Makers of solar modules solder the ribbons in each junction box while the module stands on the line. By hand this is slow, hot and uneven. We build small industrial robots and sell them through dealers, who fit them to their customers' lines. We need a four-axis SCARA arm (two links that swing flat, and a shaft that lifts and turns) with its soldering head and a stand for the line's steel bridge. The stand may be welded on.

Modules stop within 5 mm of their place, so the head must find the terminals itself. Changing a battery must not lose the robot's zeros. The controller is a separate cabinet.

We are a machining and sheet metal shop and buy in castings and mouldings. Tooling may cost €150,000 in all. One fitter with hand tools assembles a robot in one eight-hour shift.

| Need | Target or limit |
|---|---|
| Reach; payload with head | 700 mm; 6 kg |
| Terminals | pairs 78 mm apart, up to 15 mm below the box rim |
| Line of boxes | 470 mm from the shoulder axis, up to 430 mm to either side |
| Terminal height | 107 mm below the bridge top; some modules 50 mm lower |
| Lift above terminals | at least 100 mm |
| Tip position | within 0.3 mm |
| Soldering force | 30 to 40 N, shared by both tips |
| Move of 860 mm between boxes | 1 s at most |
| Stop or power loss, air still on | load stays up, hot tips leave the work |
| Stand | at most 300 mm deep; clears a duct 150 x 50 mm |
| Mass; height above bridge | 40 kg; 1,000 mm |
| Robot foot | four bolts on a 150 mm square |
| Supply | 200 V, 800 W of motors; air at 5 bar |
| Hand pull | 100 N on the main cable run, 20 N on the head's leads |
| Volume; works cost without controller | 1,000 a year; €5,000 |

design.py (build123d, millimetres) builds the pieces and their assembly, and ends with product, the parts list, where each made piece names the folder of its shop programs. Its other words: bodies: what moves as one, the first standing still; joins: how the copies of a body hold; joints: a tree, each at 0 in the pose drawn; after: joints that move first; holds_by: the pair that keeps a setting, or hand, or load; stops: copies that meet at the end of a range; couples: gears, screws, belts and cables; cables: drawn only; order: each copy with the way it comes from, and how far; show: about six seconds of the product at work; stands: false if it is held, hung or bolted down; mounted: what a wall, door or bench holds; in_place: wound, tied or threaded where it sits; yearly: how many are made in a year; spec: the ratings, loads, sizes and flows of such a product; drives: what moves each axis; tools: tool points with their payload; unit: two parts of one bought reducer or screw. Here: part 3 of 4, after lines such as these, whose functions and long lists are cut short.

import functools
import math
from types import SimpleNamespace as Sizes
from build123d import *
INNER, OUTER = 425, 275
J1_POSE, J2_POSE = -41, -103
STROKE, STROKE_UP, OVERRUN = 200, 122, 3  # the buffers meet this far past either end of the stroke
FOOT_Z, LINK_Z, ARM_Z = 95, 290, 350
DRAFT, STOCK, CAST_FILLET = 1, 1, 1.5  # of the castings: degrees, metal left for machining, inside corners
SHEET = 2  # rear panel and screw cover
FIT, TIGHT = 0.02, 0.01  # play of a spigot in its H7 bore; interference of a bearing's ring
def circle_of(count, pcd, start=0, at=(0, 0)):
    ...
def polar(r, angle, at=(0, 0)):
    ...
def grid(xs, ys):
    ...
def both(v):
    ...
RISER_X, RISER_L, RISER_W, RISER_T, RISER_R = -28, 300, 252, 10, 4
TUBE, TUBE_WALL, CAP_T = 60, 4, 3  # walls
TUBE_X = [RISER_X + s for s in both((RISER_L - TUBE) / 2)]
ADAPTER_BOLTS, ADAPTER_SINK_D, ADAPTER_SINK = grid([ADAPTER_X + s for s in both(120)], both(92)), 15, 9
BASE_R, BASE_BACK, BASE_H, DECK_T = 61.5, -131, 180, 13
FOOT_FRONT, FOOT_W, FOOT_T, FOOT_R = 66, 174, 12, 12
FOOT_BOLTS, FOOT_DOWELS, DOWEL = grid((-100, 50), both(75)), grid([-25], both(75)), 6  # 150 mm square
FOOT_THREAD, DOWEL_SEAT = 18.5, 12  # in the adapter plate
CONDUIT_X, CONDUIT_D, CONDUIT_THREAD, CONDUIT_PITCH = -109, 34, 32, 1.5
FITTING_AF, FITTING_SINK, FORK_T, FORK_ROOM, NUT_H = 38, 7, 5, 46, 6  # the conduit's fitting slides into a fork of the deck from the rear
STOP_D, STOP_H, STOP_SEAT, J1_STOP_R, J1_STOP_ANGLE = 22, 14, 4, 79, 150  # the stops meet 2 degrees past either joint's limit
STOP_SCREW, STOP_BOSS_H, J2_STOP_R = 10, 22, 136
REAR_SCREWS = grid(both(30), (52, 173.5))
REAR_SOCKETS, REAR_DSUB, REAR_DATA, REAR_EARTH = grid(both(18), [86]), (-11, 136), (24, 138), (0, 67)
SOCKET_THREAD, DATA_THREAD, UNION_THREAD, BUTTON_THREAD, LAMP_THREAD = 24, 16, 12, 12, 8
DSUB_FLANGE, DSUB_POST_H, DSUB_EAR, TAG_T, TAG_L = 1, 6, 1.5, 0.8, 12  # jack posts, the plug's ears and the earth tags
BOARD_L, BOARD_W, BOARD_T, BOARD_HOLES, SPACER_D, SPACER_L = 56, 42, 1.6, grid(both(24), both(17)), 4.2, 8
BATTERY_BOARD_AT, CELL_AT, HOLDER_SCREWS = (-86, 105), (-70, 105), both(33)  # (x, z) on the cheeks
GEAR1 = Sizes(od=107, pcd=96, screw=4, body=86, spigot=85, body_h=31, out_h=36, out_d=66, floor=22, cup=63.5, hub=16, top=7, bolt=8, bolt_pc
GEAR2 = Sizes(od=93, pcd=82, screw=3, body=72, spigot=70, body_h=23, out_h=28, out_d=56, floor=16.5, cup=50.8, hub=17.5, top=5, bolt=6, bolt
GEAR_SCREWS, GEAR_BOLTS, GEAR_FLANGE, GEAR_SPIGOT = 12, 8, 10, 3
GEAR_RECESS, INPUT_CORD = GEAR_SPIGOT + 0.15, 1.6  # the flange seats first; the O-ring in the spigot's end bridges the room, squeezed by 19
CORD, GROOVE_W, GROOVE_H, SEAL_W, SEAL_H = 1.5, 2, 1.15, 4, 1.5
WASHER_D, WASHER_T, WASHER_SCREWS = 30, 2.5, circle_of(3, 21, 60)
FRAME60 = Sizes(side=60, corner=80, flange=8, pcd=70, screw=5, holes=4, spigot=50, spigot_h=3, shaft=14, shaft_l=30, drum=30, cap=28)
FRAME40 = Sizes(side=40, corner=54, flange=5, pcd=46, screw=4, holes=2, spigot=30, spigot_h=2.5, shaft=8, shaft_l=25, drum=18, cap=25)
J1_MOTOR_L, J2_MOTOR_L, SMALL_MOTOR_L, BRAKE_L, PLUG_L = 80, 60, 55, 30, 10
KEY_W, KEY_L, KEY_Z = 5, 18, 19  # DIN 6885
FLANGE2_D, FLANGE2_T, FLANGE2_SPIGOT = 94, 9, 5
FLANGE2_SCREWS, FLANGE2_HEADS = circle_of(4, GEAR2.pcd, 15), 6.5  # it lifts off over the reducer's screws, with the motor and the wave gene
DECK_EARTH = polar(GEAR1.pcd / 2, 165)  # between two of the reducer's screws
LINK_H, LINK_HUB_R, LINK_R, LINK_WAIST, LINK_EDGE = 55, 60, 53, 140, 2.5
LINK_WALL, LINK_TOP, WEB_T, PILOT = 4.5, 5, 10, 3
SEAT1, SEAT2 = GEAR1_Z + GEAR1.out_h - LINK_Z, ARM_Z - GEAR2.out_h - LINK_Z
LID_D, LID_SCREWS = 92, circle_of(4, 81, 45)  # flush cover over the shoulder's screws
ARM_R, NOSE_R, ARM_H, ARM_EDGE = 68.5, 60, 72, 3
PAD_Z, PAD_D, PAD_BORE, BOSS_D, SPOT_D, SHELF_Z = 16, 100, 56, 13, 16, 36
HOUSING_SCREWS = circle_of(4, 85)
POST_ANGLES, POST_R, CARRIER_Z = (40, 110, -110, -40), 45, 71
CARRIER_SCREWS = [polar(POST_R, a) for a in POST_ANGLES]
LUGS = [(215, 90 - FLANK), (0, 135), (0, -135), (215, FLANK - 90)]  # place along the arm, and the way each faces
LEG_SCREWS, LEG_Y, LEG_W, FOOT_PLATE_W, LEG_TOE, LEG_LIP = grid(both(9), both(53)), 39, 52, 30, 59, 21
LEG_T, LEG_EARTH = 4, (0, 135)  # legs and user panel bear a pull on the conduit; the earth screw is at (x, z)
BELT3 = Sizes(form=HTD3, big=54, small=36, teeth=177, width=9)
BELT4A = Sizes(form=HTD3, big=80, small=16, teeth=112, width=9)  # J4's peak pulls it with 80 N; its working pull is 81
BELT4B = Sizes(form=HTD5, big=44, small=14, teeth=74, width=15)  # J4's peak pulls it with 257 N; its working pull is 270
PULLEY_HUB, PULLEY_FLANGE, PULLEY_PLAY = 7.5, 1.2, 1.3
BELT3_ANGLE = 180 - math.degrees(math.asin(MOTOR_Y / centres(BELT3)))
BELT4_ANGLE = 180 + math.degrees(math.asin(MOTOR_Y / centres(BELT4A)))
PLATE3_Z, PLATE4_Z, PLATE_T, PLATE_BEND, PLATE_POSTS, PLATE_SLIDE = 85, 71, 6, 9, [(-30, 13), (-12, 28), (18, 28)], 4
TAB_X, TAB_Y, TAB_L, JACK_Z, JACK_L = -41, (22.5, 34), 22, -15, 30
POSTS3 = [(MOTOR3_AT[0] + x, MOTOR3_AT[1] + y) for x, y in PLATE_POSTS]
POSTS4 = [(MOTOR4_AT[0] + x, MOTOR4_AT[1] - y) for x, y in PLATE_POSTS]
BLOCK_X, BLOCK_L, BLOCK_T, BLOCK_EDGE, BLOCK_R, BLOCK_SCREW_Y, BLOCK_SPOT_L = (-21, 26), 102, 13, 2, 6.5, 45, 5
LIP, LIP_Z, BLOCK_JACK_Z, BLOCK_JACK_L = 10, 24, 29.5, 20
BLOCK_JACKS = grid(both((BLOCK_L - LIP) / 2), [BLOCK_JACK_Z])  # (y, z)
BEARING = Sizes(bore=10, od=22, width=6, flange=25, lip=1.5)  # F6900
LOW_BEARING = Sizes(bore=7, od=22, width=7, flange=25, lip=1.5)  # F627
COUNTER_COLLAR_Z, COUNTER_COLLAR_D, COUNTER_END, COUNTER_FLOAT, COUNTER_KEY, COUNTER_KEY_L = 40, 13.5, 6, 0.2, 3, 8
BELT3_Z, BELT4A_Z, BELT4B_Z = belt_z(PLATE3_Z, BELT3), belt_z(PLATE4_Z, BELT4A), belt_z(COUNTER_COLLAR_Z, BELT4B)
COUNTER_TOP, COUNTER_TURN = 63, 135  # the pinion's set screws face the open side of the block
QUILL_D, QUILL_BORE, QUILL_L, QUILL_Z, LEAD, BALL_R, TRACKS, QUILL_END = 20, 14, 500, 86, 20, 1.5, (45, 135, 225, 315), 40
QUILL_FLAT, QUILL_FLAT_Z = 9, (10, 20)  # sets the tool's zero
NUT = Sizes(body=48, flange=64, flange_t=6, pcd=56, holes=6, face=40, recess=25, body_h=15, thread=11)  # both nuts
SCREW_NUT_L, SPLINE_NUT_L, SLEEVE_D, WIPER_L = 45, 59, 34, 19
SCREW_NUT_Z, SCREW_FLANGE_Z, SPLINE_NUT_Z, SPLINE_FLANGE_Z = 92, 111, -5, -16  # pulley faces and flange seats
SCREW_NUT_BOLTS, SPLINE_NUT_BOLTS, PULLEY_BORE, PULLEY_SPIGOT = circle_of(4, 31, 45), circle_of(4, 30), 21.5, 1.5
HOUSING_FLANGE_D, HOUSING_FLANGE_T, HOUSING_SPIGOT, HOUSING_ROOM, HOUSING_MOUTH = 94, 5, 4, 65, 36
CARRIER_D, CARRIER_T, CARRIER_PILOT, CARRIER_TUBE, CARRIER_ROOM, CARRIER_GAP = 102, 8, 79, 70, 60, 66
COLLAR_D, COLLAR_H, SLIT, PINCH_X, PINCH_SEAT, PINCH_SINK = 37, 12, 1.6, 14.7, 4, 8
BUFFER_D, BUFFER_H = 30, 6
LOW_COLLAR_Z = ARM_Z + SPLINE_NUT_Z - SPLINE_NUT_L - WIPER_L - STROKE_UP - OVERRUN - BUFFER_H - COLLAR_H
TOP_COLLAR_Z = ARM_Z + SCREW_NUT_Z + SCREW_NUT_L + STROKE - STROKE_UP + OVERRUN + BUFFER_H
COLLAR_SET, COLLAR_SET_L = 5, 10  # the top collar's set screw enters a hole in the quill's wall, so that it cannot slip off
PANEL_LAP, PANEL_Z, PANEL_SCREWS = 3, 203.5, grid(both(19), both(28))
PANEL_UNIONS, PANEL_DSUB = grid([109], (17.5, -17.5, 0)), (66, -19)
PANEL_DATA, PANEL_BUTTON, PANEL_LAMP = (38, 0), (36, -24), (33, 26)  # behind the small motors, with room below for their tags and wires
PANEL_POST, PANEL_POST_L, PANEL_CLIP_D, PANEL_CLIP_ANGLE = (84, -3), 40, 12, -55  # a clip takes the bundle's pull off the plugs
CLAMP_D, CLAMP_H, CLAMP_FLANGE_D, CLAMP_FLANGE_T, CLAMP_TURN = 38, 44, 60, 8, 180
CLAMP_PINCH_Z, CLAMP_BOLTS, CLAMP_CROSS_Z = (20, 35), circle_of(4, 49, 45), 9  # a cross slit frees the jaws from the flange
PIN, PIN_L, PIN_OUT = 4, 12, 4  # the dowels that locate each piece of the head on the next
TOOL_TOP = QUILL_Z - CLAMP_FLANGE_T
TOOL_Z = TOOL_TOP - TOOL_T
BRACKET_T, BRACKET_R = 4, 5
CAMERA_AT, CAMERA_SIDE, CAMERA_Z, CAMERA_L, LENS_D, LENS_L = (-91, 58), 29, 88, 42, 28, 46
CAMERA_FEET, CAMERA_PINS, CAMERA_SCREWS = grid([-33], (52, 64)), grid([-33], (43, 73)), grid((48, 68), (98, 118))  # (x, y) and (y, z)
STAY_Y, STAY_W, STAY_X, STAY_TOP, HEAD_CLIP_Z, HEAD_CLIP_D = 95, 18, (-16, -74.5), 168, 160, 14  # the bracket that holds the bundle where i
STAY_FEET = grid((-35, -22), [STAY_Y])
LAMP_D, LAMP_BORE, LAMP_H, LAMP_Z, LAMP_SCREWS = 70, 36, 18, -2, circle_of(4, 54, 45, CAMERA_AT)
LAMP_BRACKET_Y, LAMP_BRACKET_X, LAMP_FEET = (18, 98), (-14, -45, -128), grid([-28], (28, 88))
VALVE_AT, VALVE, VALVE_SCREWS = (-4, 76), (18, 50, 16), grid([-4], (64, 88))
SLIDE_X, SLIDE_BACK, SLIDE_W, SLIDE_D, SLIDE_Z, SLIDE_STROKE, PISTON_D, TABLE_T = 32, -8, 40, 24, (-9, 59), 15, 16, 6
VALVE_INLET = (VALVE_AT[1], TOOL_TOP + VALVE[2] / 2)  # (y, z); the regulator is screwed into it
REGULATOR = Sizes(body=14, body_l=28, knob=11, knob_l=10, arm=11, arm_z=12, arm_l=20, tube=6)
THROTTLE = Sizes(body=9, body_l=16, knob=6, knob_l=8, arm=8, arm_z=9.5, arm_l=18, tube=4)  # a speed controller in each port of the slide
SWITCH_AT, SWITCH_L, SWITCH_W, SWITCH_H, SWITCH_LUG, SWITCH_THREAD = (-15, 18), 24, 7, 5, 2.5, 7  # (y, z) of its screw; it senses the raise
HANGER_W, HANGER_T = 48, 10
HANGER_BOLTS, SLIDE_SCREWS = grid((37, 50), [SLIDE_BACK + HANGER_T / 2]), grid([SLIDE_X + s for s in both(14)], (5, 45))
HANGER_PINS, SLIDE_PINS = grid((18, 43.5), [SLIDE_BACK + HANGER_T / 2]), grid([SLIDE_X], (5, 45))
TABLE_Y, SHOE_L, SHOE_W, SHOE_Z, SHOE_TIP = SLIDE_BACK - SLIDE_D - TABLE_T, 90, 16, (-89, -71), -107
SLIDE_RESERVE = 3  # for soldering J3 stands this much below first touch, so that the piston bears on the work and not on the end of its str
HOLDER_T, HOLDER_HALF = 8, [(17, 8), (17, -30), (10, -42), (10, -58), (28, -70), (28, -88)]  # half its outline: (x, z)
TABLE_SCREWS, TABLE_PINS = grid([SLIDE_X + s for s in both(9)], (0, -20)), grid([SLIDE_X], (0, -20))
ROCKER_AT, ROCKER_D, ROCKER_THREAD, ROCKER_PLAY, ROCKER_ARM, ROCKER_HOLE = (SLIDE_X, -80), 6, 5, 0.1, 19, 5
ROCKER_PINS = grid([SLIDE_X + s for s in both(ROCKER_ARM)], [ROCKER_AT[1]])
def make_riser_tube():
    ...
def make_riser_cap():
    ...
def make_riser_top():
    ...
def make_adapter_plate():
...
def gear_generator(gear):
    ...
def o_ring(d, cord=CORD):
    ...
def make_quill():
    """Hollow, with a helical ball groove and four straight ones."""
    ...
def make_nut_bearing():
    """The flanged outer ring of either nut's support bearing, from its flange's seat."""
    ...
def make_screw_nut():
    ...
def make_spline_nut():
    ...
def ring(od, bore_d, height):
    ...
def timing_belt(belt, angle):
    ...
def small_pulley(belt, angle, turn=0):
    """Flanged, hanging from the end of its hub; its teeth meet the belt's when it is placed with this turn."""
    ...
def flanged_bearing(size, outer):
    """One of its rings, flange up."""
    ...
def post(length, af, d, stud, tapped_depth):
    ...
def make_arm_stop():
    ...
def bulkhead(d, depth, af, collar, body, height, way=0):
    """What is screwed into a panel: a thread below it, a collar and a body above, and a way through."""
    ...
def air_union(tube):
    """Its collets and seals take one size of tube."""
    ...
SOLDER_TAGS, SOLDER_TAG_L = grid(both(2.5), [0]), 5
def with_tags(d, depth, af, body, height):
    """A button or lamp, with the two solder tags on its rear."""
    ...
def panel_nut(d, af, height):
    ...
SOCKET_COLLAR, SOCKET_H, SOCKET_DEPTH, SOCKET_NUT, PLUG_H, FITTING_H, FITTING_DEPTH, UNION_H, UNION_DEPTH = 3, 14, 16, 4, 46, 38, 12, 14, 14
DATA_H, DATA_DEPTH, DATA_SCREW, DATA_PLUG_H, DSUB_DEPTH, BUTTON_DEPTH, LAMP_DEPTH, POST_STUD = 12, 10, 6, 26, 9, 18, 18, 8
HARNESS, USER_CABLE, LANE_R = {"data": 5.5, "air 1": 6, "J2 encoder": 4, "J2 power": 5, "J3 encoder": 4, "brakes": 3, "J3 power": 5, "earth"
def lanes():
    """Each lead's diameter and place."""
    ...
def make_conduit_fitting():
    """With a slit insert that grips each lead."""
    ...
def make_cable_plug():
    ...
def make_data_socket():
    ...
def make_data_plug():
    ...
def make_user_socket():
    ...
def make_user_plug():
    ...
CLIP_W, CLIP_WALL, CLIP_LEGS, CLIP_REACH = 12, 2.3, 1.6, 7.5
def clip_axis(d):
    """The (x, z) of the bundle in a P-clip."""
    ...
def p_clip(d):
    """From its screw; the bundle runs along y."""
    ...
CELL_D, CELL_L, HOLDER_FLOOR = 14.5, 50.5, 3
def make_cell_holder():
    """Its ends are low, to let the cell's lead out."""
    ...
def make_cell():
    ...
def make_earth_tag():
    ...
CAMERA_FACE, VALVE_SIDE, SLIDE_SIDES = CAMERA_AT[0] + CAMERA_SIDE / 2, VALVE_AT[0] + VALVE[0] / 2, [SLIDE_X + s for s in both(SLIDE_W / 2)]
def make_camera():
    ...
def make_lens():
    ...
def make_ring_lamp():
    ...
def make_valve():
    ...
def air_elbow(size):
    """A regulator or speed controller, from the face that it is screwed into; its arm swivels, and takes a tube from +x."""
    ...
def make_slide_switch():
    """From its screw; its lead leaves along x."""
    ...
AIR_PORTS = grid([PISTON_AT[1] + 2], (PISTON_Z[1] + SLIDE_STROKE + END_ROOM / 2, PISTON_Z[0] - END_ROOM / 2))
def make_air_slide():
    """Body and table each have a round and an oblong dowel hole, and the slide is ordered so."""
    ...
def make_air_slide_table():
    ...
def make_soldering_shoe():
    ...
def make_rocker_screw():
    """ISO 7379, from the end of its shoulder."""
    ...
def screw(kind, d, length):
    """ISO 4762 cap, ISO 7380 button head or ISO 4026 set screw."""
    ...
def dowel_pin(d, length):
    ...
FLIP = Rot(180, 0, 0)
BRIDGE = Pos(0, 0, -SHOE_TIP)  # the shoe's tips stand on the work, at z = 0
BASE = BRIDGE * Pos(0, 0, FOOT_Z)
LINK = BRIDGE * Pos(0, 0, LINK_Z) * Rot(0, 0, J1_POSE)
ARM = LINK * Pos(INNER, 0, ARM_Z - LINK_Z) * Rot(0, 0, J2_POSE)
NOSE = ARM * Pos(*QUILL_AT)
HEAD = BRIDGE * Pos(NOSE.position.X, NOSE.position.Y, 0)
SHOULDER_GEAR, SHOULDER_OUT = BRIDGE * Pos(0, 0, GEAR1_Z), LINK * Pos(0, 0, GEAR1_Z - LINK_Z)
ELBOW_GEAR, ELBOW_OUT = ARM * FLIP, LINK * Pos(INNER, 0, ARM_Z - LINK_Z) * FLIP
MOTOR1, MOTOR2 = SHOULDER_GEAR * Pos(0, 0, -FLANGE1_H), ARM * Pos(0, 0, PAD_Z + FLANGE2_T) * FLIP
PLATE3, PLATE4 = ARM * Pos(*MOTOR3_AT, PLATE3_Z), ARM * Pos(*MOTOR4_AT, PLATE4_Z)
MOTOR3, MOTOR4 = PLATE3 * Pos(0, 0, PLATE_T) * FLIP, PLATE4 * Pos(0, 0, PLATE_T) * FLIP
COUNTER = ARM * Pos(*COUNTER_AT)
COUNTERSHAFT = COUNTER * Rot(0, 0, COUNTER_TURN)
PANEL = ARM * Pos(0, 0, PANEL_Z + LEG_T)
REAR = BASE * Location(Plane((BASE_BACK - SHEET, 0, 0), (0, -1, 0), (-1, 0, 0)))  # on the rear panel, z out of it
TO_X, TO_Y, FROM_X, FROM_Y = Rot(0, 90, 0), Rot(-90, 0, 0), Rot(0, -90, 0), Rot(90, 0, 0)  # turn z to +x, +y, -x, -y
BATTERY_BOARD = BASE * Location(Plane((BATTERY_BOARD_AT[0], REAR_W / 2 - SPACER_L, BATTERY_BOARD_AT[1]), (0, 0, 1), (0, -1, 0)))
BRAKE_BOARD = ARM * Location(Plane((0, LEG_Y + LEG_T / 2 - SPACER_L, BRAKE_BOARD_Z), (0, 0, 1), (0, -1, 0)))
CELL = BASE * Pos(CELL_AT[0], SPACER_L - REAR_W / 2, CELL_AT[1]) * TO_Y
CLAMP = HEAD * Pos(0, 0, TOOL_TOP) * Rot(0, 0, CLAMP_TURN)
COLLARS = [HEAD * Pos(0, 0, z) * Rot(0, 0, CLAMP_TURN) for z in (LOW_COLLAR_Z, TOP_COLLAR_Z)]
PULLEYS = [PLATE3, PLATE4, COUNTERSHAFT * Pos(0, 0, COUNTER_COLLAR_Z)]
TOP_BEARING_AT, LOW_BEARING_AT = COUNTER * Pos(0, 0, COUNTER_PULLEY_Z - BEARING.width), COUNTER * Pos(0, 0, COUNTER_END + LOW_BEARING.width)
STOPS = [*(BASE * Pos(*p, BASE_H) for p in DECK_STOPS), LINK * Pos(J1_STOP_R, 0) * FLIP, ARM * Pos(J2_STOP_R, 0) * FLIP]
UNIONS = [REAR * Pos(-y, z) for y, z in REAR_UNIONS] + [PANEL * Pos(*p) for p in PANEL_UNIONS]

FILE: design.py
SOCKETS = [REAR * Pos(-y, z) for y, z in REAR_SOCKETS]
REAR_DSUB_AT = REAR * Pos(-REAR_DSUB[0], REAR_DSUB[1])
DSUBS = [REAR_DSUB_AT * Pos(0, 0, -SHEET - DSUB_FLANGE), PANEL * Pos(*PANEL_DSUB)]
DATA_SOCKETS = [(REAR * Pos(-REAR_DATA[0], REAR_DATA[1]), SHEET), (PANEL * Pos(*PANEL_DATA), LEG_T)]  # with the thickness of the panel
FITTINGS = [(BASE * Pos(CONDUIT_X, 0, BASE_H - FITTING_SINK), FORK_T), (PANEL * Rot(0, 0, 180 + J1_POSE - J2_POSE), LEG_T)]
PANEL_CLIP = PANEL * Pos(*PANEL_POST, PANEL_POST_L) * Rot(0, 0, PANEL_CLIP_ANGLE)
HEAD_CLIP = HEAD * Location(Plane((STAY_X[1] - BRACKET_T / 2, STAY_Y, HEAD_CLIP_Z), (0, 1, 0), (-1, 0, 0)))
TIES = [place * Location(Plane(point, across, along)) for place, point, across, along in (  # on the bundle, z along it
    (ARM, (230, 68, 162), (1, 0, 0.3), (0.3, 0.3, -1)), (ARM, (268, 80, -32), (0, 1, 0), (0.1, 0, -1)), (HEAD, (-37, 70, 193), (0, 0, 1), (-1, 0.1, 0)))]
BENDS = [place * Location(Plane(point, across, along)) for place, point, across, along in (  # of the bundle, between its clips and ties
    (ARM, (162, 35, 218), (1, -1, 0.5), (0.7, 0.4, -0.6)), (HEAD, (111, 42, 194), (1, 0, 0.3), (0.3, 1, -1)), (HEAD, (84, 72, 170), (0, 1, 0.2), (-1, 0, 0.2)))]
PINS = [*(HEAD * Pos(*p, TOOL_Z) for p in TOOL_PINS), *(HEAD * Pos(*p, TOOL_Z - PIN_OUT) for p in HANGER_PINS), *(HEAD * Pos(x, SLIDE_BACK - PIN_OUT, z) * TO_Y for x, z in SLIDE_PINS),
        *(HEAD * Pos(x, TABLE_Y + PIN_OUT, z) * FROM_Y for x, z in TABLE_PINS + ROCKER_PINS)]
REGULATOR_AT = HEAD * Location(Plane((VALVE_SIDE, *VALVE_INLET), (0, 1, 0), (1, 0, 0)))
THROTTLES = [HEAD * Location(Plane((SLIDE_SIDES[0], *port), (0, 1, 0), (-1, 0, 0))) for port in AIR_PORTS]
SWITCH = HEAD * Location(Plane((SLIDE_SIDES[1], *SWITCH_AT), (0, 0, 1), (1, 0, 0)))
ROCKER = HEAD * Pos(ROCKER_AT[0], TABLE_Y, ROCKER_AT[1]) * TO_Y
JACK_TIP = BOSS_D / 2 + (STOCK - JACK_Z) * math.tan(math.radians(DRAFT))  # from the middle of the boss that it bears on
BLOCK_JACK_TIP = BOSS_D / 2 + (SHELF_Z + STOCK - BLOCK_JACK_Z) * math.tan(math.radians(DRAFT))
GEARS = [(SHOULDER_GEAR, GEAR1), (ELBOW_GEAR, GEAR2)]
TAGS = [*(REAR * Pos(*REAR_EARTH, -SHEET - k * TAG_T) * Rot(0, 180, 0) * Rot(0, 0, -90 * k) for k in (0, 1)),  # on the rear panel's stud
        BASE * Pos(*DECK_EARTH, BASE_H - DECK_T) * Rot(0, 0, -90) * FLIP, ARM * Pos(LEG_EARTH[0], LEG_T / 2 - LEG_Y, LEG_EARTH[1]) * TO_Y * Rot(0, 0, 180)]
PULLEY_SCREWS = [(0, SHAFT_FLAT), (90, (FRAME40.shaft - FIT) / 2)]  # angle, and the radius that the tip bears on


def spots(place, points, z, turn=Location()):
    return [place * Pos(x, y, z) * turn for x, y in points]


def cap(d, length):
    return screw("ISO4762", d, length)


def button(d, length):
    return screw("ISO7380", d, length)


if __name__ == "__main__":
    tube, riser_cap, dowel, leg, stop, collar, generator_washer = make_riser_tube(), make_riser_cap(), dowel_pin(DOWEL, 20), make_panel_leg(), make_arm_stop(), make_stop_collar(), make_generator_washer()
    washer5, washer8, spacer, shaft_key, buffer = ring(10, 5.3, 1), ring(16, 8.4, 1.6), ring(SPACER_D, 3, SPACER_L), key(KEY_W, KEY_L), ring(BUFFER_D, QUILL_D - 0.5, BUFFER_H)
    nut_bearing, pin, data_socket, data_nut, conduit_nut = make_nut_bearing(), dowel_pin(PIN, PIN_L), make_data_socket(), panel_nut(DATA_THREAD, 19, 3), panel_nut(CONDUIT_THREAD, FITTING_AF, NUT_H)
    union, small_union, union_nut = air_union(HARNESS["air 1"]), air_union(HARNESS["air 3"]), panel_nut(UNION_THREAD, 14, 3)
    socket, socket_nut, plug = bulkhead(SOCKET_THREAD, SOCKET_DEPTH, 28, SOCKET_COLLAR, SOCKET_THREAD, SOCKET_H), panel_nut(SOCKET_THREAD, 28, SOCKET_NUT), make_cable_plug()
    fitting, dsub, jack_post, rear_jack_post, tag = make_conduit_fitting(), make_user_socket(), post(DSUB_POST_H, 4.75, 3, 6, 5), post(DSUB_POST_H - SHEET, 4.75, 3, 6, 3.5), make_earth_tag()
    big_encoder, small_encoder, brake = servo_end(FRAME60, FRAME60.cap), servo_end(FRAME40, FRAME40.cap), servo_end(FRAME40, BRAKE_L)
    assembly = Compound(children=[
        *[BRIDGE * Pos(x, 0, TUBE / 2) * tube for x in TUBE_X],  # Riser tube
        *[BRIDGE * Pos(x, y, TUBE / 2) * FROM_Y * riser_cap for x in TUBE_X for y in (CAP_T - RISER_W / 2, RISER_W / 2)],  # Riser cap
        BRIDGE * Pos(0, 0, TUBE) * make_riser_top(),  # Riser top-1
        BRIDGE * Pos(0, 0, TUBE + RISER_T) * make_adapter_plate(),  # Adapter plate-1

        *[p * cap(8, 25) for p in spots(BASE, ADAPTER_BOLTS, -ADAPTER_SINK)],  # Adapter screw
        *[p * dowel for p in spots(BASE, FOOT_DOWELS, -DOWEL_SEAT)],  # Dowel
        BASE * make_base(),  # Base-1
        *[p * washer8 for p in spots(BASE, FOOT_BOLTS, FOOT_T)],  # Foot washer
        *[p * cap(8, 30) for p in spots(BASE, FOOT_BOLTS, FOOT_T + 1.6)],  # Foot screw
        BASE * make_rear_panel(),  # Rear panel-1
        *[REAR * Pos(y, z) * button(4, 10) for y, z in REAR_SCREWS],  # Rear panel screw
        SOCKETS[0] * Pos(0, 0, -SHEET) * FLIP * socket,  # Power socket-1
        SOCKETS[1] * Pos(0, 0, -SHEET) * FLIP * socket,  # Encoder socket-1
        *[p * FLIP * socket_nut for p in SOCKETS],  # Socket nut
        *[p * plug for p in SOCKETS],  # Controller plug
        *[p * Pos(0, 0, -t) * FLIP * data_socket for p, t in DATA_SOCKETS],  # Data socket
        *[p * FLIP * data_nut for p, t in DATA_SOCKETS],  # Data socket nut
        DATA_SOCKETS[1][0] * Pos(0, 0, DATA_DEPTH - LEG_T) * make_data_plug(),  # Data plug-1
        *[p * dsub for p in DSUBS],  # User socket
        *[p * rear_jack_post for p in spots(REAR_DSUB_AT, dsub_screws((0, 0)), 0)],  # Rear jack post
        *[p * jack_post for p in spots(DSUBS[1], dsub_screws((0, 0)), DSUB_FLANGE)],  # Jack post
        *[p * panel_nut(3, 5.5, 2.4) for p in spots(DSUBS[0], dsub_screws((0, 0)), 0)],  # Jack post nut
        DSUBS[1] * make_user_plug(),  # User plug-1
        *[p * cap(3, 5) for p in spots(DSUBS[1], dsub_screws((0, 0)), DSUB_FLANGE + DSUB_POST_H + DSUB_EAR)],  # User plug screw
        *[p * union for p in UNIONS[:2] + UNIONS[3:5]],  # Air union
        *[p * small_union for p in (UNIONS[2], UNIONS[5])],  # Small air union
        *[p * Pos(0, 0, -t) * union_nut for p, t in zip(UNIONS, [SHEET] * 3 + [LEG_T] * 3)],  # Union nut
        *[p * tag for p in TAGS],  # Earth tag
        *[p * button(4, 8) for p in (REAR * Pos(*REAR_EARTH), TAGS[2] * Pos(0, 0, TAG_T))],  # Earth screw
        REAR * Pos(*REAR_EARTH, -SHEET - 2 * TAG_T) * panel_nut(4, 7, 3.2),  # Earth nut-1
        TAGS[3] * Pos(0, 0, TAG_T) * button(4, 6),  # Arm earth screw-1
        *[p * spacer for b, places in ((BATTERY_BOARD, BOARD_HOLES), (BRAKE_BOARD, BOARD_HOLES), (CELL, grid([0], HOLDER_SCREWS))) for p in spots(b, places, -SPACER_L)],  # Standoff
        BATTERY_BOARD * make_battery_board(),  # Battery board-1
        BRAKE_BOARD * make_brake_board(),  # Brake board-1
        *[p * cap(3, 8) for b in (BATTERY_BOARD, BRAKE_BOARD) for p in spots(b, BOARD_HOLES, BOARD_T)],  # Board screw
        CELL * make_cell_holder(),  # Cell holder-1
        *[p * button(3, 8) for p in spots(CELL, grid([0], HOLDER_SCREWS), HOLDER_FLOOR)],  # Cell holder screw
        CELL * make_cell(),  # Encoder cell-1
        *[p * fitting for p, t in FITTINGS],  # Conduit fitting
        *[p * Pos(0, 0, -t) * Rot(0, 0, 30) * conduit_nut for p, t in FITTINGS],  # Conduit nut
        *[p * stop for p in STOPS],  # Arm stop
        *[p * Pos(0, 0, STOP_SEAT) * cap(STOP_SCREW, 25) for p in STOPS],  # Stop screw

        SHOULDER_GEAR * make_shoulder_motor_flange(),  # Shoulder motor flange-1
        MOTOR1 * servo_stator(60, J1_MOTOR_L),  # J1 stator-1
        MOTOR1 * servo_rotor(60, J1_MOTOR_L),  # J1 rotor-1
        MOTOR1 * Pos(0, 0, -J1_MOTOR_L) * big_encoder,  # J1 encoder-1
        SHOULDER_GEAR * gear_housing(GEAR1),  # J1 reducer housing-1
        SHOULDER_GEAR * gear_rollers(GEAR1),  # J1 crossed rollers-1
        SHOULDER_GEAR * gear_seal(GEAR1),  # J1 lip seal-1
        SHOULDER_GEAR * gear_circular_spline(GEAR1),  # J1 circular spline-1
        SHOULDER_OUT * gear_flexspline(GEAR1),  # J1 flexspline-1
        SHOULDER_OUT * gear_output(GEAR1),  # J1 reducer output-1
        SHOULDER_GEAR * gear_generator(GEAR1),  # J1 wave generator-1
        SHOULDER_GEAR * Pos(0, 0, GROOVE_H - GEAR_SPIGOT - INPUT_CORD / 2) * o_ring(GEAR1.ring_in, INPUT_CORD),  # J1 input O-ring-1
        SHOULDER_OUT * Pos(0, 0, GEAR1.out_h - GROOVE_H + CORD / 2) * o_ring(GEAR1.ring_out),  # J1 output O-ring-1
        *[p * cap(4, 35) for p in spots(SHOULDER_GEAR, circle_of(GEAR_SCREWS, GEAR1.pcd), GEAR_FLANGE)],  # J1 reducer screw
        *[p * cap(5, 16) for m in (MOTOR1, MOTOR2) for p in spots(m, motor_holes(FRAME60), -FRAME60.flange, FLIP)],  # Motor screw
        *[m * Pos(FRAME60.shaft / 2 - 3, 0, KEY_Z) * shaft_key for m in (MOTOR1, MOTOR2)],  # Motor key
        *[p * Pos(0, 0, g.top) * generator_washer for p, g in GEARS],  # Generator washer
        *[p * Pos(0, 0, g.top + WASHER_T) * cap(4, 12) for p, g in GEARS],  # Shaft end screw
        *[q * cap(3, 10) for p, g in GEARS for q in spots(p, WASHER_SCREWS, g.top + WASHER_T)],  # Generator screw

        LINK * make_inner_link(),  # Inner link-1
        *[p * cap(8, 20) for p in spots(LINK, circle_of(GEAR_BOLTS, GEAR1.bolt_pcd), SEAT1 + WEB_T)],  # Shoulder screw
        LINK * Pos(0, 0, LINK_H - SHEET) * make_screw_cover(),  # Screw cover-1
        *[p * button(3, 8) for p in spots(LINK, LID_SCREWS, LINK_H)],  # Screw cover screw
        *[p * cap(6, 20) for p in spots(ELBOW_OUT, circle_of(GEAR_BOLTS, GEAR2.bolt_pcd), GEAR2.out_h + WEB_T)],  # Elbow screw

        ELBOW_GEAR * gear_housing(GEAR2),  # J2 reducer housing-1
        ELBOW_GEAR * gear_rollers(GEAR2),  # J2 crossed rollers-1
        ELBOW_GEAR * gear_seal(GEAR2),  # J2 lip seal-1
        ELBOW_GEAR * gear_circular_spline(GEAR2),  # J2 circular spline-1
        ELBOW_OUT * gear_flexspline(GEAR2),  # J2 flexspline-1
        ELBOW_OUT * gear_output(GEAR2),  # J2 reducer output-1
        ELBOW_GEAR * gear_generator(GEAR2),  # J2 wave generator-1
        ELBOW_GEAR * Pos(0, 0, GROOVE_H - GEAR_SPIGOT - INPUT_CORD / 2) * o_ring(GEAR2.ring_in, INPUT_CORD),  # J2 input O-ring-1
        ELBOW_OUT * Pos(0, 0, GEAR2.out_h - GROOVE_H + CORD / 2) * o_ring(GEAR2.ring_out),  # J2 output O-ring-1
        ARM * make_arm_frame(),  # Arm frame-1
        ARM * Pos(0, 0, PAD_Z) * make_elbow_motor_flange(),  # Elbow motor flange-1
        *[p * cap(3, 25) for p in spots(ARM, circle_of(GEAR_SCREWS, GEAR2.pcd), PAD_Z)],  # J2 reducer screw
        *[p * cap(4, 20) for p in spots(ARM, FLANGE2_SCREWS, PAD_Z + FLANGE2_T)],  # Elbow flange screw
        MOTOR2 * servo_stator(60, J2_MOTOR_L),  # J2 stator-1
        MOTOR2 * servo_rotor(60, J2_MOTOR_L),  # J2 rotor-1
        MOTOR2 * Pos(0, 0, -J2_MOTOR_L) * big_encoder,  # J2 encoder-1

        PLATE3 * make_stroke_motor_plate(),  # Stroke motor plate-1
        PLATE4 * make_roll_motor_plate(),  # Roll motor plate-1
        *[p * washer5 for p in spots(ARM, POSTS3, PLATE3_Z + PLATE_T) + spots(ARM, POSTS4, PLATE4_Z + PLATE_T) + spots(ARM, BLOCK_SCREWS, SHELF_Z + BLOCK_T)],  # Slot washer
        *[p * cap(5, 16) for p in spots(ARM, POSTS3, PLATE3_Z + PLATE_T + 1) + spots(ARM, POSTS4, PLATE4_Z + PLATE_T + 1)],  # Plate screw
        *[ARM * Pos(x - JACK_TIP - JACK_L, y, z + JACK_Z) * FROM_X * screw("ISO4026", 4, JACK_L) for (x, y), z in ((POSTS3[1], PLATE3_Z), (POSTS4[1], PLATE4_Z))],  # Jack screw
        MOTOR3 * servo_stator(40, SMALL_MOTOR_L),  # J3 stator-1
        MOTOR3 * servo_rotor(40, SMALL_MOTOR_L),  # J3 rotor-1
        MOTOR3 * Pos(0, 0, -SMALL_MOTOR_L) * brake,  # J3 brake-1
        MOTOR3 * Pos(0, 0, -SMALL_MOTOR_L - BRAKE_L) * small_encoder,  # J3 encoder-1
        MOTOR4 * servo_stator(40, SMALL_MOTOR_L),  # J4 stator-1
        MOTOR4 * servo_rotor(40, SMALL_MOTOR_L),  # J4 rotor-1
        MOTOR4 * Pos(0, 0, -SMALL_MOTOR_L) * brake,  # J4 brake-1
        MOTOR4 * Pos(0, 0, -SMALL_MOTOR_L - BRAKE_L) * small_encoder,  # J4 encoder-1
        *[p * cap(4, 12) for m in (PLATE3, PLATE4) for p in spots(m, [(x, y if m is PLATE3 else -y) for x, y in motor_holes(FRAME40)], PLATE_T + FRAME40.flange)],  # Small motor screw
        PULLEYS[0] * small_pulley(BELT3, BELT3_ANGLE),  # J3 motor pulley-1
        PULLEYS[1] * small_pulley(BELT4A, BELT4_ANGLE),  # J4 motor pulley-1
        PULLEYS[2] * small_pulley(BELT4B, 180, COUNTER_TURN),  # Countershaft pinion-1
        *[p * Rot(0, 0, a) * Pos(r + 4, 0, -PULLEY_HUB / 2) * TO_X * screw("ISO4026", 4, 4) for p in PULLEYS for a, r in PULLEY_SCREWS],  # Pulley set screw
        NOSE * Pos(0, 0, BELT3_Z) * Rot(0, 0, BELT3_ANGLE) * timing_belt(BELT3, BELT3_ANGLE),  # J3 belt-1
        COUNTER * Pos(0, 0, BELT4A_Z) * Rot(0, 0, BELT4_ANGLE) * timing_belt(BELT4A, BELT4_ANGLE),  # J4 first belt-1
        NOSE * Pos(0, 0, BELT4B_Z) * Rot(0, 0, 180) * timing_belt(BELT4B, 180),  # J4 second belt-1
        COUNTER * make_countershaft_block(),  # Countershaft block-1
        *[p * cap(5, 25) for p in spots(ARM, BLOCK_SCREWS, SHELF_Z + BLOCK_T + 1)],  # Block screw
        *[COUNTER * Pos(-BLOCK_JACK_TIP - BLOCK_JACK_L, y, z) * FROM_X * screw("ISO4026", 4, BLOCK_JACK_L) for y, z in BLOCK_JACKS],  # Block jack screw
        TOP_BEARING_AT * flanged_bearing(BEARING, True),  # Bearing outer ring-1
        TOP_BEARING_AT * flanged_bearing(BEARING, False),  # Bearing inner ring-1
        LOW_BEARING_AT * flanged_bearing(LOW_BEARING, True),  # Lower bearing outer ring-1
        LOW_BEARING_AT * flanged_bearing(LOW_BEARING, False),  # Lower bearing inner ring-1
        COUNTERSHAFT * make_countershaft(),  # Countershaft-1
        COUNTERSHAFT * Pos(COUNTER_KEY_X, 0, COUNTER_KEY_Z) * key(COUNTER_KEY, COUNTER_KEY_L),  # Countershaft key-1
        COUNTERSHAFT * make_countershaft_pulley(),  # Countershaft pulley-1
        COUNTER * Pos(0, 0, COUNTER_TOP) * ring(13, 3.2, 1.5),  # End washer-1
        COUNTER * Pos(0, 0, COUNTER_TOP + 1.5) * cap(3, 8),  # End screw-1

        NOSE * make_spline_nut_housing(),  # Spline nut housing-1
        *[p * button(4, 12) for p in spots(NOSE, HOUSING_SCREWS, -HOUSING_FLANGE_T, FLIP)],  # Housing screw
        NOSE * Pos(0, 0, SPLINE_FLANGE_Z) * nut_bearing,  # Spline nut bearing-1
        NOSE * Pos(0, 0, SPLINE_NUT_Z) * make_spline_nut(),  # Spline nut-1
        NOSE * Pos(0, 0, SPLINE_NUT_Z - SPLINE_NUT_L - WIPER_L) * ring(SLEEVE_D, QUILL_D + 0.4, WIPER_L),  # Spline nut wiper-1
        NOSE * make_spline_nut_pulley(),  # Spline nut pulley-1
        NOSE * make_nut_carrier(),  # Nut carrier-1
        *[p * cap(5, 16) for p in spots(NOSE, CARRIER_SCREWS, CARRIER_Z + CARRIER_T)],  # Carrier screw
        NOSE * Pos(0, 0, SCREW_FLANGE_Z) * nut_bearing,  # Screw nut bearing-1
        NOSE * Pos(0, 0, SCREW_NUT_Z) * make_screw_nut(),  # Screw nut-1
        NOSE * make_screw_nut_pulley(),  # Screw nut pulley-1
        *[p * cap(4, 12) for z in (SPLINE_FLANGE_Z, SCREW_FLANGE_Z) for p in spots(NOSE, NUT_SCREWS, z + NUT.flange_t)],  # Nut flange screw
        *[p * cap(4, 45) for p in spots(NOSE, SPLINE_NUT_BOLTS, face_of(BELT4B, BELT4B_Z)[1])],  # Spline pulley screw
        *[p * cap(4, 35) for p in spots(NOSE, SCREW_NUT_BOLTS, face_of(BELT3, BELT3_Z)[0], FLIP)],  # Nut pulley screw
        NOSE * Pos(0, 0, QUILL_Z - ARM_Z) * make_quill(),  # Quill-1
        *[p * collar for p in COLLARS],  # Stop collar
        *[HEAD * Pos(0, 0, z) * buffer for z in (LOW_COLLAR_Z + COLLAR_H, TOP_COLLAR_Z - BUFFER_H)],  # Buffer
        *[p * Pos(PINCH_X, PINCH_SEAT, z) * TO_Y * cap(4, 12) for p, z in [(c, COLLAR_H / 2) for c in COLLARS] + [(CLAMP, z) for z in CLAMP_PINCH_Z]],  # Pinch screw
        COLLARS[1] * Location(toward_flat(COLLAR_H / 2)) * Pos(0, 0, QUILL_BORE / 2 + 0.5 + COLLAR_SET_L) * screw("ISO4026", COLLAR_SET, COLLAR_SET_L),  # Collar set screw-1

        *[ARM * Rot(0, 0, a) * leg for a in (0, 180)],  # Panel leg
        *[p * cap(4, 12) for p in spots(ARM, LEG_SCREWS, SHELF_Z + LEG_T)],  # Leg screw
        PANEL * Pos(0, 0, -LEG_T) * make_user_panel(),  # User panel-1
        *[p * button(4, 8) for p in spots(PANEL, PANEL_SCREWS, 0)],  # User panel screw
        PANEL * Pos(*PANEL_BUTTON) * with_tags(BUTTON_THREAD, BUTTON_DEPTH, 14, 9, 5),  # Brake release button-1
        PANEL * Pos(*PANEL_BUTTON, -LEG_T) * union_nut,  # Button nut-1
        PANEL * Pos(*PANEL_LAMP) * with_tags(LAMP_THREAD, LAMP_DEPTH, 10, 8, 8),  # Pilot lamp-1
        PANEL * Pos(*PANEL_LAMP, -LEG_T) * panel_nut(LAMP_THREAD, 10, 2.5),  # Lamp nut-1
        ARM * Pos(0, 0, ARM_H) * make_arm_cover(),  # Arm cover-1
        *[ARM * Location(lug_plane(*lug, ARM_H)) * button(4, 10) for lug in LUGS],  # Cover screw
        PANEL * Pos(*PANEL_POST) * post(PANEL_POST_L, 8, 5, POST_STUD, 12),  # Clip post-1
        PANEL_CLIP * p_clip(PANEL_CLIP_D),  # Panel clip-1
        HEAD_CLIP * p_clip(HEAD_CLIP_D),  # Head clip-1
        *[p * Pos(0, 0, CLIP_LEGS) * cap(5, 12) for p in (PANEL_CLIP, HEAD_CLIP)],  # Clip screw
        HEAD_CLIP * Pos(0, 0, -BRACKET_T) * panel_nut(5, 8, 4.7),  # Clip nut-1

        CLAMP * make_tool_clamp(),  # Tool clamp-1
        CLAMP * Location(CLAMP_SET) * Pos(0, 0, QUILL_FLAT + 10) * screw("ISO4026", 4, 10),  # Clamp set screw-1
        HEAD * Pos(0, 0, TOOL_Z) * make_tool_plate(),  # Tool plate-1
        *[p * pin for p in PINS],  # Head dowel
        *[p * cap(4, 14) for p in spots(CLAMP, CLAMP_BOLTS, CLAMP_FLANGE_T)],  # Clamp screw
        HEAD * make_camera_bracket(),  # Camera bracket-1
        HEAD * make_lamp_bracket(),  # Lamp bracket-1
        HEAD * make_cable_bracket(),  # Cable bracket-1
        *[p * cap(4, 10) for p in spots(HEAD, CAMERA_FEET, TOOL_TOP + BRACKET_T) + spots(HEAD, LAMP_FEET, TOOL_Z - BRACKET_T, FLIP) + spots(HEAD, STAY_FEET, TOOL_TOP + BRACKET_T)],  # Bracket screw
        HEAD * make_camera(),  # Camera-1
        HEAD * Pos(*CAMERA_AT, CAMERA_Z) * make_lens(),  # Lens-1
        *[HEAD * Pos(CAMERA_FACE + BRACKET_T, y, z) * TO_X * cap(3, 8) for y, z in CAMERA_SCREWS],  # Camera screw
        HEAD * make_ring_lamp(),  # Ring lamp-1
        *[p * cap(3, 10) for p in spots(HEAD, LAMP_SCREWS, LAMP_Z + BRACKET_T)],  # Lamp screw
        HEAD * make_valve(),  # Valve-1
        *[p * cap(3, 22) for p in spots(HEAD, VALVE_SCREWS, TOOL_TOP + VALVE[2])],  # Valve screw
        REGULATOR_AT * air_elbow(REGULATOR),  # Regulator-1
        HEAD * make_slide_bracket(),  # Slide bracket-1
        *[p * cap(5, 20) for p in spots(HEAD, HANGER_BOLTS, TOOL_TOP)],  # Slide bracket screw
        HEAD * make_air_slide(),  # Air slide-1
        HEAD * make_air_slide_table(),  # Air slide table-1
        *[p * air_elbow(THROTTLE) for p in THROTTLES],  # Speed controller
        SWITCH * make_slide_switch(),  # Slide switch-1
        SWITCH * Pos(0, 0, SWITCH_LUG) * cap(3, 8),  # Switch screw-1
        *[HEAD * Pos(x, SLIDE_BACK + HANGER_T, z) * TO_Y * cap(4, 16) for x, z in SLIDE_SCREWS],  # Slide screw
        HEAD * Pos(0, TABLE_Y, 0) * FROM_Y * make_shoe_holder(),  # Shoe holder-1
        HEAD * make_soldering_shoe(),  # Soldering shoe-1
        *[HEAD * Pos(x, TABLE_Y - HOLDER_T, z) * FROM_Y * cap(4, 12) for x, z in TABLE_SCREWS],  # Holder screw
        ROCKER * make_rocker_screw(),  # Rocker screw-1
    ])


# ================================================================ product
def made(name, material, finish, **more):
    return {name: {"folder": name.lower().replace(" ", "_"), "material": material, "finish": finish, **more}}


def bought(name, what, material, finish, grams, *tapped_holes, **more):
    return {name: {"bought": what, "material": material, "finish": finish, "grams": grams, **({"threads": list(tapped_holes)} if tapped_holes else {}), **more}}


def servo(axis, what, frame, stator, rotor):
    end = threads(4, [(0, 0)], frame.shaft_l, frame.shaft_l - 12) if frame is FRAME60 else []
    return {**bought(f"{axis} stator", what, "aluminium, electrical steel and copper", "black paint", stator), **bought(f"{axis} rotor", what, "steel and magnets", "bright steel", rotor, *end),
            **bought(f"{axis} encoder", what, "PBT-GF30", "dark grey plastic", 2 * frame.side - 30)}


def reducer(axis, what, gear, grams):
    flange = threads(gear.screw, circle_of(GEAR_SCREWS, gear.pcd), 0, GEAR_FLANGE) if gear is GEAR2 else []
    part = lambda name, share, finish, *holes: bought(f"{axis} {name}", what, "alloy steel", finish, round(share * grams), *holes)
    return {**part("reducer housing", 0.41, "blackened steel", *flange), **part("crossed rollers", 0.012, "bright steel"), **part("circular spline", 0.14, "grey steel"), **part("flexspline", 0.05, "bright steel"),
            **part("reducer output", 0.23, "bright steel", *threads(gear.bolt, circle_of(GEAR_BOLTS, gear.bolt_pcd), gear.out_h, gear.floor)),
            **part("wave generator", 0.16, "bright steel", *threads(3, WASHER_SCREWS, gear.top, gear.top - 10)),
            **bought(f"{axis} lip seal", what, "rubber NBR", "black rubber", 2),
            f"{axis} input O-ring": {"bought": f"ORING {gear.ring_in}x{INPUT_CORD}", "material": "rubber NBR"}, f"{axis} output O-ring": {"bought": f"ORING {gear.ring_out}x{CORD}", "material": "rubber NBR"}}


def male(d, depth, pitch=None):
    return thread(d, (0, 0, 0), (0, 0, -depth), True, pitch)


def female(d, depth, pitch=None):
    return thread(d, (0, 0, 0), (0, 0, -depth), False, pitch)


def belt_name(belt):
    return f"timing belt round-tooth {belt.form.pitch} mm, {belt.width} wide, endless, {belt.teeth * belt.form.pitch} long, {belt.teeth} teeth"


def n(name, first=1, last=None):
    return [f"{name}-{k}" for k in range(first, (last or first) + 1)]


def one(*names):
    return [f"{name}-1" for name in names]


def at(place, x=0, y=0, z=0):
    return [round(v, 3) for v in (place * Pos(x, y, z)).position]


def way(place, x, y, z):
    return [round(v, 5) for v in (place * Pos(x, y, z)).position - place.position]


UP, DOWN = [0, 0, 1], [0, 0, -1]


def put(copies, source=UP, travel=60):
    return {"put": copies, "from": source, "travel": travel}


def group(name, steps, source=UP, travel=60):
    return [{"group": name, "steps": steps}, put([f"@{name}"], source, travel)]


def hinge(name, on, moves, place, limits=None):
    return {"name": name, "type": "hinge", "on": on, "moves": moves, "at": at(place), "axis": UP, **({"range": limits} if limits else {})}


def servo_parts(axis):
    return one(f"{axis} stator", f"{axis} rotor", f"{axis} encoder")


def reducer_parts(axis):
    return one(*(f"{axis} {name}" for name in ("reducer housing", "crossed rollers", "lip seal", "circular spline", "flexspline", "reducer output")))


def generator_steps(k, place, source):
    return [put(n("Motor key", k), way(place, 1, 0, 0), 15), put(one(f"J{k} wave generator"), source), put(n("Generator washer", k), source),
            put(n("Shaft end screw", k) + n("Generator screw", 3 * k - 2, 3 * k), source)]


def set_screw_steps(k):
    return [put(n("Pulley set screw", 2 * k - 1 + i), way(PULLEYS[k - 1], *polar(1, angle), 0), 10) for i, (angle, r) in enumerate(PULLEY_SCREWS)]

def small_drive(k, plate):
    axis = f"J{k + 2}"
    return group(f"{axis} drive", [{"put": one(plate)}, put(servo_parts(axis) + one(f"{axis} brake")), put(n("Small motor screw", 2 * k - 1, 2 * k), UP, 130),
                                   put(one(f"{axis} motor pulley"), DOWN), *set_screw_steps(k), put(n("Jack screw", k), way(ARM, -1, 0, 0))], UP, 150) + [
        put(n("Slot washer", 3 * k - 2, 3 * k), UP, 150), put(n("Plate screw", 3 * k - 2, 3 * k), UP, 150)]


def board_steps(k, name, place):
    out = way(place, 0, 0, 1)
    return [put(n("Standoff", 4 * k - 3, 4 * k), way(place, 0, 0, -1), 12), put(one(name), out, 10), put(n("Board screw", 4 * k - 3, 4 * k), out, 10)]


def run(body, place, *points):
    """Points of a cable on one body: (x, y, z) and the way it runs there."""
    return [[body, at(place, *p), way(place, *Vector(d).normalized())] for p, d in points]


def cable(d, through, finish="black rubber"):
    return {"d": d, "finish": finish, "through": through}


def conduit(dx=0, dy=0):
    """From the base's fitting to the arm's; dx and dy place a lead in its bore."""
    rise_z, crown = FOOT_Z + BASE_H - FITTING_SINK + FITTING_H, 800
    turn = math.radians(-J1_POSE)
    u, v = dx * math.cos(turn) - dy * math.sin(turn), dx * math.sin(turn) + dy * math.cos(turn)  # along and across the arch
    elbow = LINK * Pos(INNER - u, v, PANEL_Z + LEG_T + ARM_Z - LINK_Z)
    return (run("base", BRIDGE * Pos(dx, dy), ((CONDUIT_X, 0, rise_z), UP), ((CONDUIT_X - 2, 0, rise_z + 150), (0.03, -0.02, 1)))
            + run("inner link", LINK * Pos(0, v, -u - LINK_Z), ((170, -35, crown), (1, 0.14, 0)))
            + run("outer arm", elbow, ((0, 0, FITTING_H), DOWN)))


def harness(name, start, end, finish="black rubber"):
    """A lead from the base, through both fittings and the conduit, into the outer arm."""
    d, (dx, dy) = lanes()[name]
    arch = conduit(dx, dy)
    x, y, z = arch[-1][1]
    mouth = run("base", BASE, ((CONDUIT_X + dx, dy, BASE_H - FITTING_SINK - FITTING_DEPTH), UP))
    return cable(d, start + mouth + arch + [["outer arm", [x, y, z - FITTING_H - FITTING_DEPTH], DOWN]] + end, finish)


def from_rear(y, z, depth, heading=(1, 0, 0)):
    return run("base", BASE, ((BASE_BACK - SHEET + depth, y, z), heading))


def plug_end(body, motor, frame, length):
    """On the plug of the section of a servo that ends at this length."""
    return run(body, motor, ((-frame.side / 2 - PLUG_L, 0, 12 - length), (1, 0, 0)))


def arm(*points):
    return run("outer arm", ARM, *points)


TIE_BODIES, TIE_D, TIE_TAIL = ("outer arm", "outer arm", "quill"), 2, 7


def tie(body, place):
    r = (HEAD_CLIP_D + TIE_D) / 2
    loop = [((*polar(r, angle), 0), (*polar(1, angle + 90), 0)) for angle in range(-90, 360, 90)]
    return cable(TIE_D, run(body, place, *loop, ((TIE_TAIL, -r, 0), (1, 0, 0))), "black plastic")


BUNDLE = {"air": 6, "camera": 5.5, "shoe": 5, "lamp": 4, "valve": 3, "switch": 2.5}  # the leads to the head, by diameter
CLIPPED = [name for name in BUNDLE if name != "air"]  # the air tube joins them past the panel's clip


def lay(name, names, size):
    """A lead's place among those that lie side by side round the inside of a clip or tie."""
    shares = [math.asin(BUNDLE[each] / (size - BUNDLE[each])) for each in names]
    k = names.index(name)
    return polar((size - BUNDLE[name]) / 2, 360 * (sum(shares[:k]) + shares[k] / 2) / sum(shares))


def bundle(name, start, bulge, end, spare=()):
    """A lead of the loose bundle from the user panel to the head; its spare length hangs in a loop under the arm's last tie."""
    def in_clip(body, place, names, size):
        (x, z), (u, v) = clip_axis(size), lay(name, names, size)
        return run(body, place, *(((x + u, y, z - v), (0, 1, 0)) for y in both(CLIP_W / 2 + 1)))

    u, v = lay(name, list(BUNDLE), HEAD_CLIP_D)
    tied = [run(body, place, ((u, v, 0), UP)) for body, place in zip(TIE_BODIES, TIES)]
    bent = [run(body, place, ((1.2 * u, 1.2 * v, 0), UP)) for body, place in zip(("outer arm", "quill", "quill"), BENDS)]
    down_the_arm = bent[0] + tied[0] + arm(((*bulge, 85), (0.1, 0, -1))) + tied[1]
    round_the_quill = (head(*spare) or bent[1]) + bent[2] + tied[2]
    return cable(BUNDLE[name], start + (in_clip("outer arm", PANEL_CLIP, CLIPPED, PANEL_CLIP_D) if name in CLIPPED else []) + down_the_arm + round_the_quill
                 + in_clip("quill", HEAD_CLIP, list(BUNDLE), HEAD_CLIP_D) + end)


def in_elbow(place, size):
    """At the mouth of a regulator or speed controller, running into it."""
    return run("quill", place, ((size.arm_l, 0, size.arm_z), OUT))


def shoe_over(x):
    """The joints' values that bring the shoe over the junction box at x, square to the module."""
    x, y = x - SLIDE_X, HEAD.position.Y
    elbow = -math.acos((x**2 + y**2 - INNER**2 - OUTER**2) / (2 * INNER * OUTER))
    shoulder = math.atan2(y, x) - math.atan2(OUTER * math.sin(elbow), INNER + OUTER * math.cos(elbow))
    j1, j2 = round(math.degrees(shoulder) - J1_POSE), round(math.degrees(elbow) - J2_POSE)
    return {"J1": j1, "J2": j2, "J4": -j1 - j2}


def base(*points):
    return run("base", BASE, *points)


def head(*points):
    return run("quill", HEAD, *points)


def from_socket(name, place, depth, x, height=32):
    """From the back of a socket in the rear panel, up toward its place in the conduit."""
    (y, z), over, r = place, lanes()[name][1][1] - place[0], x - (BASE_BACK - SHEET + depth)
    return name, from_rear(y, z, depth) + base(((x - 0.3 * r, y + over * r / 180, z + 0.3 * r), (1, over / 50, 1)), ((x, y + over / 2, z + height), (-0.15, over / 45, 1)))


def on_board(body, place, x, y, out):
    """At a plug on a circuit board, running out of it (1) or into it (-1)."""
    return run(body, place, ((x, y, BOARD_T), (0, 0, out)))


def on_tag(body, place, out):
    return run(body, place, ((0, TAG_L - 2, TAG_T), (0, 0, out)))


def under_panel(place, depth, heading=UP):
    return run("outer arm", PANEL, ((*place, -depth), heading))


def pair(plug_at, bend, heading, place, depth):
    """Two wires from a plug of the brake board, which come from below to the tags of a button or lamp."""
    return [cable(1.5, on_board("outer arm", BRAKE_BOARD, plug_at[0] - pin, plug_at[1], 1) + arm(((*bend[:2], bend[2] - pin), heading)) + under_panel((place[0] + x, place[1] + y), depth + SOLDER_TAG_L), finish)
            for pin, (x, y), finish in zip(both(1), SOLDER_TAGS, ("red plastic", "black plastic"))]


LIFTED, LOWERED = {"J3": 110, "shoe": SLIDE_STROKE}, {"J3": -SLIDE_RESERVE, "shoe": SLIDE_RESERVE}
STANDARD = {
    "ISO4762 M3x5": ["User plug screw"], "ISO4762 M3x8": ["Board screw", "End screw", "Camera screw", "Switch screw"], "ISO4762 M3x10": ["Generator screw", "Lamp screw"],
    "ISO4762 M3x22": ["Valve screw"], "ISO4762 M3x25": ["J2 reducer screw"], "ISO4762 M4x10": ["Bracket screw"],
    "ISO4762 M4x12": ["Shaft end screw", "Nut flange screw", "Pinch screw", "Leg screw", "Small motor screw", "Holder screw"], "ISO4762 M4x14": ["Clamp screw"], "ISO4762 M4x16": ["Slide screw"],
    "ISO4762 M4x20": ["Elbow flange screw"], "ISO4762 M4x35": ["J1 reducer screw", "Nut pulley screw"], "ISO4762 M4x45": ["Spline pulley screw"],
    "ISO4762 M5x12": ["Clip screw"], "ISO4762 M5x16": ["Motor screw", "Carrier screw", "Plate screw"], "ISO4762 M5x20": ["Slide bracket screw"], "ISO4762 M5x25": ["Block screw"],
    "ISO4762 M6x20": ["Elbow screw"], "ISO4762 M8x20": ["Shoulder screw"], "ISO4762 M8x25": ["Adapter screw"], "ISO4762 M8x30": ["Foot screw"], "ISO4762 M10x25": ["Stop screw"],
    "ISO7380 M3x8": ["Screw cover screw", "Cell holder screw"], "ISO7380 M4x6": ["Arm earth screw"], "ISO7380 M4x8": ["User panel screw", "Earth screw"],
    "ISO7380 M4x10": ["Rear panel screw", "Cover screw"], "ISO7380 M4x12": ["Housing screw"], "ISO4026 M4x4": ["Pulley set screw"], "ISO4026 M4x10": ["Clamp set screw"],
    "ISO4026 M4x20": ["Block jack screw"], "ISO4026 M4x30": ["Jack screw"], "ISO4026 M5x10": ["Collar set screw"], "ISO7089 M5": ["Slot washer"], "ISO7089 M8": ["Foot washer"], "ISO2338 4x12": ["Head dowel"], "ISO2338 6x20": ["Dowel"], "STANDOFF M3x8": ["Standoff"],
}
WHITE, CAST, BAR, BENT, STEEL, DC01 = "#ecece8 paint", "aluminium A356", "aluminium 6061-T6", "aluminium 5052-H32", "mild steel S235", "steel DC01"
SCREW_UNIT = "ball screw spline shaft 20 x 20, 500 long, bore 14, with rotary ball screw nut"
SPLINE_UNIT = "rotary ball spline nut 20 with support bearing and wiper"
BRAKED_SERVO = "AC servo motor 100 W 200 V 1.1 A, 0.32 N m, 40 flange, 17-bit absolute encoder, spring-applied brake 24 V 0.32 N m"
SLIDE_UNIT = "guided air slide cylinder 16 x 15, with magnet piston"
F6900, F627 = "flanged ball bearing F6900 10 x 22 x 6", "flanged ball bearing F627 7 x 22 x 7"
PULLEY_THREADS = [thread(4, *((*polar(r, angle), -PULLEY_HUB / 2) for r in (FRAME40.shaft / 2, FRAME40.shaft))) for angle, tip in PULLEY_SCREWS]
OUT, IN = [-1, 0, 0], [1, 0, 0]
POWER, SIGNAL = REAR_SOCKETS
SOCKET_BACK, BRAKED_L = SHEET + SOCKET_H, SMALL_MOTOR_L + BRAKE_L
J3_ENDS = [STROKE_UP - STROKE - OVERRUN, STROKE_UP + OVERRUN]  # from buffer to buffer
ROBOT_GRAMS, STAND_GRAMS, HEAD_GRAMS = 19400, 13500, 1600

product = {
    "name": "SCARA robot, 700 mm reach, 6 kg, with a junction box soldering head",
    "yearly": 1000,
    "pieces": {
        **made("Riser tube", STEEL, WHITE), **made("Riser cap", STEEL, WHITE), **made("Riser top", STEEL, WHITE), **made("Adapter plate", BAR, "aluminium"),
        **made("Base", CAST, WHITE), **made("Rear panel", DC01, "black paint"), **made("Battery board", "FR4", "green"), **made("Brake board", "FR4", "green"),
        **made("Shoulder motor flange", BAR, "aluminium"), **made("Elbow motor flange", BAR, "aluminium"), **made("Generator washer", STEEL, "blackened steel"),
        **made("Inner link", CAST, WHITE), **made("Screw cover", DC01, WHITE), **made("Arm frame", CAST, WHITE), **made("Arm cover", "PC-ABS V0", "#ecece8 plastic"),
        **made("Panel leg", STEEL, "zinc steel"), **made("User panel", STEEL, "zinc steel"), **made("Stroke motor plate", BENT, "aluminium"), **made("Roll motor plate", BENT, "aluminium"),
        **made("Screw nut pulley", BAR, "aluminium"), **made("Spline nut pulley", BAR, "aluminium"), **made("Countershaft pulley", BAR, "aluminium"),
        **made("Countershaft", "steel C45", "blackened steel"), **made("Countershaft block", BAR, "aluminium"),
        **made("Spline nut housing", BAR, "#14545e anodised"), **made("Nut carrier", BAR, "aluminium"), **made("Stop collar", BAR, "aluminium"),
        **made("Tool clamp", BAR, "aluminium"), **made("Tool plate", BAR, "aluminium"), **made("Slide bracket", BAR, "aluminium"), **made("Shoe holder", BAR, "aluminium"),
        **made("Camera bracket", BENT, "aluminium"), **made("Lamp bracket", BENT, "aluminium"), **made("Cable bracket", BENT, "aluminium"),
        **servo("J1", "AC servo motor 400 W 200 V 2.8 A, 1.27 N m, 60 flange, oil seal, 17-bit absolute encoder", FRAME60, 930, 280),
        **servo("J2", "AC servo motor 200 W 200 V 1.5 A, 0.64 N m, 60 flange, oil seal, 17-bit absolute encoder", FRAME60, 610, 200),
        **servo("J3", BRAKED_SERVO, FRAME40, 330, 70), **bought("J3 brake", BRAKED_SERVO, "steel and copper", "grey steel", 200),
        **servo("J4", BRAKED_SERVO, FRAME40, 330, 70), **bought("J4 brake", BRAKED_SERVO, "steel and copper", "grey steel", 200),
        **reducer("J1", "strain wave reducer unit 25, 80 to 1, 62 N m, with crossed roller bearing", GEAR1, 1500),
        **reducer("J2", "strain wave reducer unit 20, 50 to 1, 24.5 N m, with crossed roller bearing", GEAR2, 980),
        **bought("Quill", SCREW_UNIT, "bearing steel", "grey steel", 555), **bought("Screw nut bearing", SCREW_UNIT, "bearing steel", "bright steel", 130),
        **bought("Screw nut", SCREW_UNIT, "bearing steel", "bright steel", 260, *threads(4, SCREW_NUT_BOLTS, 0, NUT.thread + 1)),
        **bought("Spline nut bearing", SPLINE_UNIT, "bearing steel", "bright steel", 110), **bought("Spline nut wiper", SPLINE_UNIT, "steel and felt", "grey steel", 30),
        **bought("Spline nut", SPLINE_UNIT, "bearing steel", "grey steel", 220, *threads(4, SPLINE_NUT_BOLTS, 0, -NUT.thread - 1)),
        **{k: v for name, belt in (("J3 belt", BELT3), ("J4 first belt", BELT4A), ("J4 second belt", BELT4B))
           for k, v in bought(name, belt_name(belt), "rubber", "black rubber", round(belt.teeth * belt.width * belt.form.pitch**2 / 1400), flexible=True).items()},
        **{k: v for name, belt in (("J3 motor pulley", BELT3), ("J4 motor pulley", BELT4A), ("Countershaft pinion", BELT4B))
           for k, v in bought(name, f"timing pulley HTD {belt.form.pitch}M, {belt.small} teeth, {belt.width} mm belt, bore 8, two set screws", "aluminium 6061", "aluminium", round(0.23 * belt.small * belt.form.pitch), *PULLEY_THREADS).items()},
        **bought("Bearing outer ring", F6900, "bearing steel", "bright steel", 7), **bought("Bearing inner ring", F6900, "bearing steel", "bright steel", 4),
        **bought("Lower bearing outer ring", F627, "bearing steel", "bright steel", 9), **bought("Lower bearing inner ring", F627, "bearing steel", "bright steel", 5),
        **bought("End washer", "shaft end washer 3.2 x 13 x 1.5", "steel", "zinc steel", 1.5),
        **bought("Motor key", "parallel key DIN 6885 A 5 x 5 x 18", "steel C45", "bright steel", 3), **bought("Countershaft key", "parallel key DIN 6885 A 3 x 3 x 8", "steel C45", "bright steel", 0.5),
        **bought("Clip post", "hexagon standoff M5 x 40, male and female", "steel", "zinc steel", 17, male(5, POST_STUD), *threads(5, [(0, 0)], PANEL_POST_L, PANEL_POST_L - 12)),
        **{k: v for name, d in (("Panel clip", PANEL_CLIP_D), ("Head clip", HEAD_CLIP_D)) for k, v in bought(name, f"cushioned steel cable clamp for a {d} mm bundle, one M5 screw", "steel", "black rubber", 7).items()},
        **bought("Clip nut", "hexagon nut M5", "steel", "zinc steel", 1.3, female(5, 4.7)),
        **bought("Arm stop", "urethane-sleeved stop bush 22 x 14 for M10", "steel", "black rubber", 11), **bought("Buffer", "urethane buffer ring 20 x 30 x 6", "TPU", "light grey plastic", 3),
        **bought("Power socket", "circular panel socket M24, rear mounting, 19 poles, 250 V 10 A", "zinc", "black plastic", 45, male(SOCKET_THREAD, SOCKET_DEPTH, 1)),
        **bought("Encoder socket", "circular panel socket M24, rear mounting, 26 poles, 60 V 3 A", "zinc", "black plastic", 45, male(SOCKET_THREAD, SOCKET_DEPTH, 1)),
